**Kick-off: latch-type toggle clamp for covers and lids**

Makers of equipment cabinets, mixers and drums need a hand-operated toggle clamp that pulls a cover against its seal and locks. Loose wing nuts get lost and closing them is slow. We plan 100,000 clamps a year.

**Use**
- Locked, it holds 170 kg (1,670 N) of pull without lasting deformation.
- It draws the cover in by at least 10 mm over the last quarter turn of the handle, at every setting.
- The seal builds up to 1,000 N over the last millimetre. Closing takes no more than 100 N by hand.
- It stays shut with no hand on it, also on a vehicle.
- One hand hooks it up. If the coupling member has dropped onto the mounting face, pulling it must bring it into engagement without fingers steering it.

**Fit**
- Both ends sit on one plane, in line with the pull.
- Fixed end: four M4 threads, 16 mm along the pull and 19 mm across.
- Moving end: two M4 threads, 10 mm apart along the pull.
- Customers use cap or pan head screws without washers.
- The nearest holes of the two patterns lie 18 to 33 mm apart, depending on the customer. The clamp must adjust to this with ordinary hand tools.

**Limits**
- Closed, with both ends: 140 mm long, 32 mm wide and 40 mm high.
- At least 18 mm of finger room under the outer half of the closed handle.
- 100 g at most, without mounting screws.

**Environment**
- Outdoors and washed down with fresh water, -5 to 60 °C, handled with wet bare hands. It must not rust or shed flakes.

**Resources**
We are a general hardware maker with machining, plastics, press, casting, welding, wire and finishing departments. Outside suppliers cover forgings, sintered parts, rubber, springs and standard fasteners.

The designer's answer:

**What the pull and the hand ask for**

The locked clamp has to hold 1,670 N of pull. Three points govern the clamp: the seat on the moving end, the handle's pivot, and the joint where the handle pulls. The clamp locks when that joint passes below the line through the other two. The pull then holds the handle shut, so no spring or separate lock is needed.

**A loop around the pivot, not a rod through it**

A single central draw rod would be the simplest link. But the line of pull runs only 1.15 mm below the pivot axis, so the rod would have to pass through the pivot and its supports. A U-bolt passes on both sides instead. Each M4 leg carries 835 N, or 835 / 8.78 mm² = 95 MPa in the thread. The legs stand 20 mm apart and the widest pieces measure 28.5 mm, inside the 32 mm limit.

**Crank length and the lock**

The crank is 16.5 mm. At the shortest setting it draws 11.1 mm in the last quarter turn. A 13 mm crank would draw only 9.5 mm there and miss the target.

Locked, the crank points 4° below level, which puts the joint 1.6 to 2.0 mm past dead centre, depending on the setting. At 1° the pull would have a lever of only 0.29 mm, and each of the two joints has 0.2 mm of play. At 10° the linkage would give back 0.36 mm of draw after dead centre; at 4° it gives back 0.06 mm.

At full load the closing torque is 1,670 N × 1.15 mm = 1.9 N m. The cross pin takes this on the base's low edge behind the pivot, with about 117 N.

**A base that fits between the legs**

The screw pattern is 19 mm across, so a channel-shaped base with its screws inside would need 2 × (9.5 + 4 + 2 + 2) = 35 mm of width for screw heads, bends and walls, more than the 32 mm allowed. I put the pivot support in the middle and turn the feet outward.

One blank folded back on itself could do this. But I allow no inner radius under 2 mm in 2 mm 304, so the webs would stand 4 mm apart. The handle's cheeks around them would then reach 6.15 mm from the centre, while the nut corners come in to 5.96 mm. Two mirrored angles with their webs face to face are only 4 mm thick together. One spot weld joins them, and the pivot rivet passes through both.

**Sheet pieces**

Base halves, lever and catch are 2 mm stainless 304, which needs no coating that could flake. They weigh about 56 g together; 3 mm sheet would add some 28 g and take the clamp past 100 g. At 400,000 blanks a year they come from progressive dies. That asks for one thickness, bends of at least 2 mm inner radius and rounded corners.

The lever is one blank folded into a U, with a 4.3 mm gap over the 4 mm webs. Its round back runs on as a channel inside the grip. With 100 N at the end of this channel, the section 50 mm away carries 4,980 N mm / 30.8 mm³ = 162 MPa. The rims are deeper there for that reason. At the 4.3 mm depth of the far end the stress would be 418 MPa, and soft 304 yields at about 205 MPa.

The catch is a channel with a notch in each wall. The edge that faces away from the clamp leans back 20°. At the setting drawn, with 31.5 mm between the nearest holes, a loop lying on the mounting face is pulled up at 25 to 31°, so it climbs the edge up to a friction of tan 45° = 1.0. An upright edge would stop it at tan 25° = 0.47.

**Wire and pins**

- **Cross pin:** 7 mm drawn wire, cut, squared and cross drilled. It bends under 835 N × 6.85 mm, which gives 170 MPa.
- **Rivet:** 4.8 mm, cold headed. It is loaded in two shear planes: 1,670 / (2 × 18.1 mm²) = 46 MPa.
- **U-bolt:** 3.6 mm wire, bent, with rolled threads. Its bar carries the highest stress I work out, at an estimated 390 to 425 MPa with the stiffness of the legs counted. The wire is therefore cold drawn to A2-70, with a proof stress of at least 450 MPa.

**Setting the reach**

Two plain nuts behind the cross pin set the reach and the preload. Two in front lock the setting. Nylon-insert nuts on the tips keep the rear nuts from running off. All six are bought: four ISO 4032 M4 and two ISO 10511 M4, all 7 mm across flats.

The 39 mm threads let the loop go 16.8 mm shorter and 3.8 mm longer than drawn. The nearest mounting holes can then lie 14.7 to 35.3 mm apart.

**A handle for wet hands**

The handle reaches 91.5 mm from the pivot, so that its outer half starts behind the legs of the U-bolt even at 18 mm hole spacing. With a reach of 71 mm, the legs would stand about 10 mm into that half and get in the way of the fingers.

The back of the lever falls 7° toward its tip, which leaves about 19.5 mm under the outer half of the handle. A fall of 15° would leave 7 mm. The grip is soft PVC moulded over the channel. A dipped coat would follow the 8.3 mm wide steel, while moulding gives a 17 mm wide grip.

**Order of assembly**

1. Align the base halves on a pin through the pivot holes and spot weld them.
2. Mould the grip onto the lever.
3. Set the lever over the webs, push the rivet through and form its second head.
4. Slide in the cross pin.
5. Put anti-seize on the threads of the U-bolt and run the front nuts on. With the handle raised, pass the legs through the pin.
6. Fit the rear nuts, then the nylon-insert nuts.
7. Oil the pivots, and bag the clamp with its loose catch.

**Check against the brief**

- **1,670 N without lasting deformation:** not met yet. The calculated stresses are below yield or proof, but the bar of the U-bolt has only about 6% in hand at 1,670 N. As that rests on an estimate, the bar needs a closer sum before release, or harder wire. The nuts touch the round cross pin on short lines beside its holes, and I expect them to bed in. That is lasting deformation, so this point stays open: the pin needs flats under the nuts, which aren't in the model yet. The pull runs 12.85 mm above the mounting face, so it also bends the feet and the catch floor at their screws, which must still be worked out.
- **10 mm draw:** met, 11.1 mm at the shortest setting and 12.6 mm at the longest.
- **100 N to close:** to be tested. The torque peaks at two thirds of the seal load, where the pull has a 2.8 mm lever: 667 × 2.8 / 75 mm = 25 N before friction.
- **Stays shut:** met by geometry for a steady pull; vibration is to be tested.
- **One-handed hooking:** to be tested.
- **Mounting:** met for both hole patterns, the screw heads and the 18 to 33 mm spacing.
- **Size:** met at nominal size, 139.5 mm long at 33 mm hole spacing and shorter below it, 28.5 mm wide and 33 mm high. The tolerances along the length have yet to be added up against the 0.5 mm left.
- **Finger room:** met at nominal size, with about 19.5 mm, at every hole spacing from 18 to 33 mm. At 18 mm the legs of the U-bolt end 45.5 mm behind the pivot, and the outer half of the handle, counted from the pivot, starts at 45.8 mm. Tolerances can use up that 0.3 mm, so the legs should be cut shorter; the reach has 2.3 mm to spare at its long end.
- **Mass:** met, about 89 g.
- **Environment:** met by choice of material, except that water can stand in the welded seam of the base, where rust is to be tested. The PVC sets the upper limit, at an estimated 80 °C, and has to be a grade that stays flexible at -5 °C.

I accept some trade-offs. A worn rivet means a new clamp. The handle has no opening stop of its own and comes to rest on the catch, at about 139° in the setting drawn. The 3.6 mm wire must be sized to 3.5 mm before threading, so first articles need a 6g GO ring gauge.

design.py (build123d, millimetres) builds the pieces and their assembly, and ends with product, the parts list, where each made piece names the folder of its shop programs. Its other words: bodies: what moves as one, the first standing still; joins: how the copies of a body hold; joints: a tree, each at 0 in the pose drawn; after: joints that move first; holds_by: the pair that keeps a setting, or hand, or load; stops: copies that meet at the end of a range; order: each copy with the way it comes from, and how far; show: about six seconds of the product at work; stands: false if it is held, hung or bolted down; mounted: what a wall, door or bench holds; set: formed after fitting; carries: the load of its use; yearly: how many are made in a year; spec: the ratings, loads, sizes and flows of such a product.

FILE: design.py
"""Latch-type toggle clamp in stainless steel, 170 kg, standing locked. The pivot rivet lies over the origin."""
from math import asin, cos, degrees, radians, sin, tan, tanh

from build123d import *


SHEET = 2
BEND_R = SHEET
EDGE_BREAK = 0.25  # the die's roll on a punched edge: it opens the seam of the base, and eases the notches where the loop's bends begin
SCREW_HOLE = 4.5  # ISO 273 medium clearance for M4
RATING = 1670  # newtons that the locked clamp holds

# Linkage
PIVOT_Z, CRANK = 14, 16.5
PAST_CENTRE = 4  # degrees that the locked crank points below level
OPENING, SWING = 139, 163.4  # degrees until the grip lies on the catch, and the loop on the grip
PIN_X, PIN_Z = CRANK * cos(radians(PAST_CENTRE)), PIVOT_Z - CRANK * sin(radians(PAST_CENTRE))

# Rivet
PIVOT_HOLE, RIVET_D = 5, 4.8  # alike in both cheeks and both webs
HEAD_D, HEAD_H, SET_HEAD_D, SET_HEAD_H, HEAD_R = 8, 1.5, 6.5, 1.1, 1

# Cross pin: drawn wire of the nearest stock size, a running fit in the punched cheeks
PIN_HOLE, PIN_D, PIN_LENGTH, PIN_CHAMFER = 7.2, 7, 28.5, 0.3
LEG_HOLE = 4.2

# Base: its webs lie face to face for spot welding, so the seam is only a groove
BASE_LENGTH, BASE_WIDTH, BASE_CORNER = 26, 28.5, 3
BASE_HOLES_X, BASE_HOLES_Y = 16, 19
WEB_R, WEB_SLOPE = 5, 40  # the slope lies between the cheeks, and leaves a lap two nuggets wide for the spot weld
STOP_Z = PIN_Z - PIN_D / 2  # the web's low edge stops the cross pin

# Lever, in its own frame: origin on the pivot, x along its back
DROOP = 7  # degrees that the back falls toward the tip
CHEEK_GAP, CHEEK_R, CHEEK_SLOPE = 2 * SHEET + 0.3, 6, 28
CHEEK_Y = CHEEK_GAP / 2 + SHEET  # 304 folds no tighter than its thickness, so the back is fully round
BACK_X, BACK_Z = 19.5, 21.5
THROAT_Z, THROAT_SLOPE, THROAT_R = 6.8, 39, 10
TANG_END, TANG_DEPTH = 85, 4.3  # the channel runs on inside the grip, so far that the handle's outer half starts behind the loop's legs
RIB_DEPTH, RIB_END = 7, 74  # its rims run deeper toward the throat, where a thumb bends it most
BARB = 0.7  # behind the rib, a barb on each rim keys the grip
CRANK_END = Vector(CRANK, 0).rotate(Axis.Z, DROOP - PAST_CENTRE)

# Grip, in the lever's frame: moulded over the tang instead of dipped
GRIP_Z, GRIP_CROWN, GRIP_LEAN, GRIP_SECTIONS = 19, 4, 15, 40
MOUTH_X, MOUTH_R, LIP_R = 26.5, 10, 0.8
GRIP_QUARTER = [(1, 0), (0.96, 1.3), (0.9, 0.95)]  # control points of a section, in half widths and heights
CROWN_FADE = 3.5  # half width under which the crown sinks into the tip
# x, half width, depth below the widest line
GRIP_ROWS = [(26, 6.2, 9.6), (28, 6.2, 8.6), (30.5, 6.2, 7.3), (33.5, 6.3, 6.3), (36.5, 6.6, 5.9), (39.5, 7, 5.7), (45, 7.3, 5.3),
             (52, 7.5, 4.8), (60, 7.6, 4.3), (73, 7.9, 3.8), (79.5, 8.5, 3.6), (83.5, 8.1, 3.2), (86.5, 6.2, 2.6), (88.5, 3.5, 1.7), (89.8, 0.8, 0.5)]
# z, end and width of the groove under the tang, left by the blade that bears it in the mould
GROOVE = [(BACK_Z - SHEET / 2, 77, 1.6), (THROAT_Z, 83, 2)]

# U-bolt, in its own frame: origin on the cross pin. ISO metric M4 x 0.7 - 6g, rolled on both legs
WIRE, THREAD, PITCH, THREAD_LENGTH, TIP_CHAMFER = 3.6, 4, 0.7, 39, 0.4
THREAD_BLANK = 3.5  # the ends are sized to this before rolling, for the 3.43 to 3.52 of class 6g; it is no step of its own
WIRE_TEMPER = "cold drawn to A2-70, ISO 3506-1: proof stress 450 MPa at least"  # at the rating the bar bends at 390 to 425 MPa
LOOP_R, REACH, LEG_END = 3.5, 55.5, 15.5
LEG_PITCH, CATCH_WIDTH = 20, 13.5

# Nuts: ISO 4032 M4 and ISO 10511 M4
NUT_FLATS, NUT_H, LOCK_NUT_H, CROWN_D = 7, 3.2, 5, 6.6
BACKED_OFF = {1: 4.5, -1: 3.5}  # from each front nut to the cross pin; run up, they lock the reach

# Catch, in its own frame: origin under the middle of its floor
CATCH_LENGTH, CATCH_HEIGHT, CATCH_HOLES = 20, 19.5, 10
NOTCH_X, NOTCH_R, NOTCH_ANGLE, HOOK_X, HOOK_LEAN = -2.6, 2, 38, -4.1, 1
TOE_LEAN = 20  # degrees that the toe leans back, so that a loop lying on the lid rides up it
SEAT_D = 8.2  # coined flat for M4 heads, ISO 4762 and ISO 7045
NOTCH_FULL = 0.1  # the notches may be cut this much full; the nuts take it up
CATCH_X = PIN_X - REACH + WIRE / 2 + NOTCH_FULL - NOTCH_R - NOTCH_X


def rounded(corners):
    """A face from corners (x, y, radius)."""
    with BuildSketch() as face:
        with BuildLine():
            FilletPolyline(*[c[:2] for c in corners], radius=[c[2] for c in corners], close=True)
        make_face()
    return face.sketch


def web_outline():
    """Corners (x, z, radius) of a base web, from its front edge over the pivot to its rear edge."""
    slope, top = radians(WEB_SLOPE), PIVOT_Z + WEB_R
    crest = WEB_R * tan(slope / 2)
    return [(-WEB_R, top, WEB_R - 0.1), (crest, top, WEB_R - 0.1), (crest + (top - STOP_Z) / tan(slope), STOP_Z, 3),
            (BASE_LENGTH - WEB_R, STOP_Z, 1.5)]


def base_half(side):
    """An angle whose foot points to side (1 or -1) along y."""
    top = PIVOT_Z + WEB_R
    section = [(0, 0, BEND_R + SHEET), (BASE_WIDTH / 2, 0, 0), (BASE_WIDTH / 2, SHEET, 0), (SHEET, SHEET, BEND_R), (SHEET, top, 0), (0, top, 0)]
    with BuildPart() as half:
        with BuildSketch(Plane.YZ.offset(-WEB_R)):
            add(rounded([(side * y, z, r) for y, z, r in section]))
        extrude(amount=BASE_LENGTH)
        fillet(half.edges().filter_by(Axis.Z).sort_by(Axis.Y)[::side][-2:], BASE_CORNER)
        with BuildSketch(Plane.XZ):
            add(rounded([(-WEB_R, 0, 0), *web_outline(), (BASE_LENGTH - WEB_R, 0, 0)]))
            with Locations((0, PIVOT_Z)):
                Circle(PIVOT_HOLE / 2, mode=Mode.SUBTRACT)
        extrude(amount=BASE_WIDTH, both=True, mode=Mode.INTERSECT)
        chamfer(half.faces().sort_by(Axis.Y)[::side][0].outer_wire().edges().sort_by(Axis.Z)[1:], EDGE_BREAK)
        with Locations([(x, side * BASE_HOLES_Y / 2, SHEET) for x in (0, BASE_HOLES_X)]):
            Hole(SCREW_HOLE / 2)
    return half.part


def make_base_left():
    return base_half(1)


def make_base_right():
    return base_half(-1)


def eye_corner(centre, start, end):
    """The corner (x, z, radius) that rounds a cheek about one of its holes, between two angles."""
    corner = centre + Vector(CHEEK_R / cos(radians(end - start) / 2), 0).rotate(Axis.Z, (start + end) / 2)
    return corner.X, corner.Y, CHEEK_R - 0.1


def cheek_outline():
    """Corners (x, z, radius) of a cheek: shoulder, nose, heel, throat and the rim of the tang."""
    rim, rear, slope = BACK_Z - TANG_DEPTH, CRANK_END.X + CHEEK_R, radians(CHEEK_SLOPE)
    above, below = 90 + CHEEK_SLOPE, 270 + DROOP - PAST_CENTRE
    ahead = (above + below) / 2
    throat = rear + (BACK_Z - RIB_DEPTH - THROAT_Z) / tan(radians(THROAT_SLOPE))
    return [(BACK_X, CHEEK_R / cos(slope) + BACK_X * tan(slope), 1),
            eye_corner(Vector(), above, ahead), eye_corner(Vector(), ahead, below), eye_corner(CRANK_END, below, 360),
            (rear, THROAT_Z, THROAT_R), (throat, BACK_Z - RIB_DEPTH, THROAT_R), (RIB_END, rim, 1), (RIB_END + BARB, rim - BARB, 1), (TANG_END, rim, 1)]


def lever_form():
    """One blank folded to a U: two cheeks, and a round back that runs on as the tang."""
    with BuildPart() as form:
        with BuildSketch(Plane.YZ), Locations((0, -CHEEK_Y)):
            SlotCenterToCenter(2 * BACK_Z, 2 * CHEEK_Y, rotation=90)
            SlotCenterToCenter(2 * BACK_Z, CHEEK_GAP, rotation=90, mode=Mode.SUBTRACT)
        extrude(amount=TANG_END + 1, both=True)
        with BuildSketch(Plane.XZ):
            add(rounded([(BACK_X, BACK_Z + 1, 0), *cheek_outline(), (TANG_END, BACK_Z + 1, 0)]))
        extrude(amount=CHEEK_Y + 1, both=True, mode=Mode.INTERSECT)
    return form.part


def make_lever():
    with BuildPart() as lever:
        add(lever_form())
        with BuildSketch(Plane.XZ):
            Circle(PIVOT_HOLE / 2)
            with Locations(CRANK_END):
                Circle(PIN_HOLE / 2)
        extrude(amount=CHEEK_Y, both=True, mode=Mode.SUBTRACT)
    return lever.part


def grip_form():
    """The grip's outside: full, rounded sections that lean as its mouth does."""
    guide, lean = Spline(GRIP_ROWS), Vector(1, 0, 0).rotate(Axis.Y, -GRIP_LEAN)
    with BuildPart() as form:
        for step in range(GRIP_SECTIONS + 1):
            x, half, depth = guide @ (step / GRIP_SECTIONS)
            with BuildSketch(Plane((x, 0, GRIP_Z), (0, 1, 0), lean)):
                with BuildLine():
                    for height in (GRIP_CROWN * tanh(half / CROWN_FADE), -depth):
                        quarter = [(y * half, z * height) for y, z in GRIP_QUARTER]
                        Bezier(*quarter, *[(-y, z) for y, z in quarter[::-1]])
                make_face()
        loft()
        with BuildSketch(Plane((MOUTH_X, 0, GRIP_Z), lean, lean.rotate(Axis.Y, -90))):
            Rectangle(MOUTH_R, 2 * MOUTH_R)
            Circle(MOUTH_R, align=(Align.MIN, Align.CENTER), mode=Mode.SUBTRACT)
        extrude(amount=BACK_Z, both=True, mode=Mode.SUBTRACT)
        fillet(form.faces().filter_by(GeomType.CYLINDER).edges(), LIP_R)
        for z, end, width in GROOVE:
            with BuildSketch(Plane.XY.offset(z)):
                SlotCenterToCenter(2 * end, width)
        loft(mode=Mode.SUBTRACT)
    return form.part


def make_grip():
    """Turned so that its mouth stands upright, as it lies in the mould."""
    with BuildPart() as grip:
        with Locations(Rot(0, GRIP_LEAN, 0)):
            add(grip_form())
            add(make_lever(), mode=Mode.SUBTRACT)
    return grip.part


def make_rivet():
    """Along z from the middle of the clamp. Its second head is spun down on the end of the shank, so the cheeks do not pinch the webs."""
    shank, head, set_head = RIVET_D / 2, -CHEEK_Y - HEAD_H, CHEEK_Y + SET_HEAD_H
    with BuildPart() as rivet:
        with BuildSketch(Plane.XZ):
            add(rounded([(0, head, 0), (HEAD_D / 2, head, HEAD_R), (HEAD_D / 2, -CHEEK_Y, 0), (shank, -CHEEK_Y, 0),
                         (shank, CHEEK_Y, 0), (SET_HEAD_D / 2, CHEEK_Y, 0), (SET_HEAD_D / 2, set_head, HEAD_R), (0, set_head, 0)]))
        revolve(axis=Axis.Z)
    return rivet.part


def make_cross_pin():
    with BuildPart() as pin:
        Cylinder(PIN_D / 2, PIN_LENGTH)
        chamfer(pin.edges().filter_by(GeomType.CIRCLE), PIN_CHAMFER)
        with BuildSketch(Plane.YZ), GridLocations(0, LEG_PITCH, 1, 2):
            Circle(LEG_HOLE / 2)
        extrude(amount=PIN_D, both=True, mode=Mode.SUBTRACT)
    return pin.part


def make_u_bolt():
    x, y = LEG_END - THREAD_LENGTH, LEG_PITCH / 2
    with BuildPart() as bolt:
        with BuildLine():
            FilletPolyline((x, y), (-REACH, y), (-REACH, -y), (x, -y), radius=LOOP_R)
        with BuildSketch(Plane.YZ.offset(x)), Locations((y, 0)):
            Circle(WIRE / 2)
        sweep()
        with BuildSketch(Plane.YZ.offset(x)), GridLocations(LEG_PITCH, 0, 2, 1):
            Circle(THREAD / 2)
        extrude(amount=THREAD_LENGTH)
        chamfer(bolt.edges().group_by(Axis.X)[-1], TIP_CHAMFER)
    return bolt.part


def make_nut(crown=0):
    flat = NUT_FLATS / 2
    rim, bevel = flat + 1, tan(radians(30))
    with BuildPart() as nut:
        with BuildSketch():
            RegularPolygon(flat, 6, major_radius=False)
        extrude(amount=NUT_H)
        with BuildSketch(Plane.XZ):
            Polygon((0, 0), (flat, 0), (rim, bevel), (rim, NUT_H - bevel), (flat, NUT_H), (0, NUT_H), align=None)
        revolve(axis=Axis.Z, mode=Mode.INTERSECT)
        if crown:
            with BuildSketch(Plane.XY.offset(NUT_H)):
                Circle(CROWN_D / 2)
            extrude(amount=crown)
            fillet(nut.edges().sort_by(Axis.Z)[-1], crown / 2)
        Hole(THREAD / 2)
    return nut.part


def make_lock_nut():
    return make_nut(LOCK_NUT_H - NUT_H)


def hook_outline():
    """Corners (x, z, radius) of a catch wall: toe, notch, hook and back."""
    end, slope, lean = CATCH_LENGTH / 2, tan(radians(NOTCH_ANGLE)), tan(radians(TOE_LEAN))
    root = NOTCH_X + NOTCH_R / sin(radians(NOTCH_ANGLE))
    toe = (PIN_Z - (root + end) * slope) / (1 - lean * slope)
    return [(toe * lean - end, toe, 3), (root, PIN_Z, NOTCH_R), (HOOK_X, PIN_Z + (root - HOOK_X) * slope, 1.5),
            (HOOK_X, CATCH_HEIGHT, 1.5), (end - HOOK_LEAN, CATCH_HEIGHT, 3), (end, CATCH_HEIGHT / 3, 10)]


def make_catch():
    end, outer = CATCH_LENGTH / 2, CATCH_WIDTH / 2
    side = [(outer, 0, BEND_R + SHEET), (outer, CATCH_HEIGHT, 0), (outer - SHEET, CATCH_HEIGHT, 0), (outer - SHEET, SHEET, BEND_R)]
    with BuildPart() as catch:
        with BuildSketch(Plane.YZ):
            add(rounded(side + [(-y, z, r) for y, z, r in side[::-1]]))
        extrude(amount=end, both=True)
        with BuildSketch(Plane.XZ):
            add(rounded([(-end, 0, 0), *hook_outline(), (end, 0, 0)]))
        extrude(amount=outer, both=True, mode=Mode.INTERSECT)
        with Locations((0, 0, SHEET + BEND_R)), GridLocations(CATCH_HOLES, 0, 2, 1):
            CounterBoreHole(SCREW_HOLE / 2, SEAT_D / 2, BEND_R)
        for y in (-outer, outer):
            with Locations(Plane((NOTCH_X, y, PIN_Z), z_dir=(0, y, 0))):
                CounterSinkHole(NOTCH_R - EDGE_BREAK, NOTCH_R + EDGE_BREAK, SHEET, 90)
    return catch.part


def on_leg(side, x, turn=0):
    """The place of a nut whose front face lies x behind the cross pin's axis."""
    return Location((PIN_X + x, side * LEG_PITCH / 2, PIN_Z)) * Rot(0, 90, 0) * Rot(0, 0, turn)


def opened(handle):
    rise = PIVOT_Z + CRANK * sin(radians(handle - PAST_CENTRE)) - PIN_Z
    return {"handle": handle, "swing": round(handle - degrees(asin(rise / REACH)), 1)}


def nut_joint(name, side, span, after):
    return {"name": name, "type": "screw", "on": "loop", "moves": f"{name} nut", "at": [PIN_X, side * LEG_PITCH / 2, PIN_Z],
            "axis": [1, 0, 0], "pitch": PITCH, "range": span, "after": after}


if __name__ == "__main__":
    nut, lock_nut = make_nut(), make_lock_nut()
    assembly = Compound(children=[
        Location() * make_base_left(),  # Base left-1
        Location() * make_base_right(),  # Base right-1
        Location((CATCH_X, 0, 0)) * make_catch(),  # Catch-1
        Location((0, 0, PIVOT_Z), (0, DROOP, 0)) * make_lever(),  # Lever-1
        Location((0, 0, PIVOT_Z), (0, DROOP - GRIP_LEAN, 0)) * make_grip(),  # Grip-1
        Location((0, 0, PIVOT_Z), (-90, 0, 0)) * make_rivet(),  # Rivet-1
        Location((PIN_X, 0, PIN_Z), (-90, 0, 0)) * make_cross_pin(),  # Cross pin-1
        Location((PIN_X, 0, PIN_Z)) * make_u_bolt(),  # U-bolt-1
        on_leg(1, -PIN_D / 2 - BACKED_OFF[1] - NUT_H, 30) * nut,  # Nut-1
        on_leg(-1, -PIN_D / 2 - BACKED_OFF[-1] - NUT_H) * nut,  # Nut-2
        on_leg(1, PIN_D / 2, 30) * nut,  # Nut-3
        on_leg(-1, PIN_D / 2) * nut,  # Nut-4
        *[on_leg(side, LEG_END - LOCK_NUT_H) * lock_nut for side in (1, -1)],  # Lock nut
    ])

STAINLESS = {"material": "stainless steel 304", "finish": "stainless steel"}
TURN = 360 / PITCH  # degrees that a nut turns for a millimetre
SHORTER = THREAD_LENGTH - LEG_END - PIN_D / 2 - NUT_H  # until the front nuts reach the end of the thread
LONGER = LEG_END - LOCK_NUT_H - PIN_D / 2 - NUT_H  # until the rear nuts reach the lock nuts
SIDES = {"left": 1, "right": -1}
JAMMED = {f"{name} jam": BACKED_OFF[side] * TURN for name, side in SIDES.items()}
FREED = {joint: angle - SHORTER * TURN for joint, angle in JAMMED.items()}
LET_OUT = {f"{name} draw": LONGER * TURN for name in SIDES}
UNHOOKED = {"handle": 100, "swing": 120}
product = {
    "name": "Latch-type toggle clamp",
    "yearly": 100000,
    "pieces": {
        "Base left": {"folder": "base_left", **STAINLESS},
        "Base right": {"folder": "base_right", **STAINLESS},
        "Catch": {"folder": "catch", **STAINLESS},
        "Lever": {"folder": "lever", **STAINLESS},
        "Grip": {"folder": "grip", "material": "PVC", "finish": "#c41f33 plastic"},  # plasticised, 70 Shore A
        "Rivet": {"folder": "rivet", **STAINLESS, "set": True},
        "Cross pin": {"folder": "cross_pin", **STAINLESS},
        "U-bolt": {"folder": "u_bolt", **STAINLESS, "condition": WIRE_TEMPER},
        "Nut": {"bought": "ISO4032 M4", **STAINLESS},
        "Lock nut": {"bought": "ISO10511 M4", **STAINLESS},  # with a nylon ring in its crown
    },
    "bodies": {
        "base": ["Base left-1", "Base right-1", "Catch-1"],  # the catch sits on the part that is drawn toward the base
        "lever": ["Lever-1", "Grip-1", "Rivet-1"],
        "pin": ["Cross pin-1"],
        "loop": ["U-bolt-1", "Lock nut-1", "Lock nut-2"],  # a spanner can turn the lock nuts too
        "left jam nut": ["Nut-1"],
        "right jam nut": ["Nut-2"],
        "left draw nut": ["Nut-3"],
        "right draw nut": ["Nut-4"],
    },
    "joins": [
        ["Base left-1", "Base right-1", "weld"],  # one spot weld, nugget 5, 5.6 behind and 5 below the pivot, made on an insulated pin through the pivot holes
        ["Grip-1", "Lever-1", "overmould"],
        ["Rivet-1", "Lever-1", "stake"],
    ],
    "joints": [
        # Shut, the loop's pull holds the handle past centre on its stop. It lifts first, and the loop then slides off the catch
        {"name": "handle", "type": "hinge", "on": "base", "moves": "lever", "at": [0, 0, PIVOT_Z], "axis": [0, -1, 0],
         "range": [0, OPENING], "after": {"swing": 150}, "holds_by": "hand"},
        # Let out clear of the hooks, the loop swings from the ramps over onto the grip; with the handle raised it does so at any reach
        {"name": "swing", "type": "hinge", "on": "lever", "moves": "pin", "at": [PIN_X, 0, PIN_Z], "axis": [0, 1, 0],
         "range": [0, SWING], "after": {**LET_OUT, "reach": -LONGER, "handle": PAST_CENTRE}, "holds_by": "hand"},
        # The pull seats the rear nuts, which set reach and preload, on the cross pin; run up, the front nuts clamp it there
        {"name": "reach", "type": "slide", "on": "pin", "moves": "loop", "at": [PIN_X, LEG_PITCH / 2, PIN_Z], "axis": [1, 0, 0],
         "range": [-LONGER, SHORTER], "after": {**UNHOOKED, **FREED, **LET_OUT},
         "holds_by": ["Nut-1", "Cross pin-1"]},
        # Forward, the front nuts bind where the thread runs out; a spanner turns all four with the loop hooked as well
        *[nut_joint(f"{name} jam", side, [FREED[f"{name} jam"], JAMMED[f"{name} jam"]], UNHOOKED) for name, side in SIDES.items()],
        *[nut_joint(f"{name} draw", side, [-SHORTER * TURN, LONGER * TURN], {**UNHOOKED, **FREED, "reach": SHORTER})
          for name, side in SIDES.items()],
    ],
    "stops": [
        {"joint": "handle", "at": 0, "between": ["Cross pin-1", "Base left-1"]},
        {"joint": "handle", "at": OPENING, "between": ["Grip-1", "Catch-1"]},
        {"joint": "swing", "at": 0, "between": ["U-bolt-1", "Catch-1"]},
        {"joint": "swing", "at": SWING, "between": ["U-bolt-1", "Grip-1"]},
        {"joint": "reach", "at": -LONGER, "between": ["Nut-3", "Cross pin-1"]},
        {"joint": "reach", "at": SHORTER, "between": ["Nut-1", "Cross pin-1"]},
        *[{"joint": f"{name} jam", "at": JAMMED[f"{name} jam"], "between": [f"Nut-{n}", "Cross pin-1"]} for n, name in enumerate(SIDES, 1)],
        *[{"joint": f"{name} draw", "at": -SHORTER * TURN, "between": [f"Nut-{n + 2}", "Cross pin-1"]} for n, name in enumerate(SIDES, 1)],
        *[{"joint": f"{name} draw", "at": LONGER * TURN, "between": [f"Nut-{n + 2}", f"Lock nut-{n}"]} for n, name in enumerate(SIDES, 1)],
    ],
    "order": [
        {"put": ["Base left-1"]},
        {"put": ["Base right-1"], "from": [0, -1, 0], "travel": 20},
        # The grip is formed on the tang, and cannot slide on or off
        {"group": "handle", "steps": [{"put": ["Lever-1"]}, {"put": ["Grip-1"], "from": [1, 0, 0], "travel": 71}]},
        {"put": ["@handle"], "from": [0, 0, 1], "travel": 30},
        {"put": ["Rivet-1"], "from": [0, -1, 0], "travel": 25},
        {"put": ["Cross pin-1"], "from": [0, -1, 0], "travel": 35},
        {"group": "bolt", "steps": [{"put": ["U-bolt-1"]}, {"put": ["Nut-1", "Nut-2"], "from": [1, 0, 0], "travel": 30}]},
        # The legs go in with the handle raised
        {"put": ["@bolt"], "from": [-1, 0, 0], "travel": 45},
        {"put": ["Nut-3", "Nut-4"], "from": [1, 0, 0], "travel": 15},
        {"put": ["Lock nut-1", "Lock nut-2"], "from": [1, 0, 0], "travel": 10},
        {"put": ["Catch-1"], "path": [[8, 0, 0], [0, 0, -25]]},  # it is bagged loose, and hooked once both are screwed down
    ],
    "show": [
        {"move": JAMMED, "seconds": 1.2},
        {"move": opened(25), "seconds": 0.8},
        {"move": opened(60), "seconds": 0.7},
        {"move": UNHOOKED, "seconds": 1},
        {"move": opened(60), "seconds": 1},
        {"move": opened(25), "seconds": 0.7},
        {"move": opened(0), "seconds": 0.8},
    ],
    "carries": [{"on": ["U-bolt-1"], "newtons": RATING, "way": [-1, 0, 0]}],
    "spec": {
        "size": [138, 28.5, 33],
        "grams": 89,
        "loads": [{"on": "Grip-1", "newtons": 100, "way": [0, 0, -1], "at": [75, 0, 27.5]},
                  {"on": "Catch-1", "newtons": RATING, "way": [1, 0, 0], "at": [PIN_X - REACH + WIRE / 2, 0, PIN_Z]}],
        "mates": [["Base left-1", f"holes {BASE_HOLES_X}"], ["Base right-1", f"holes {BASE_HOLES_X}"], ["Catch-1", f"holes {CATCH_HOLES}"]],
    },
    "stands": False,
    "mounted": ["Base left-1", "Base right-1", "Catch-1"],
}
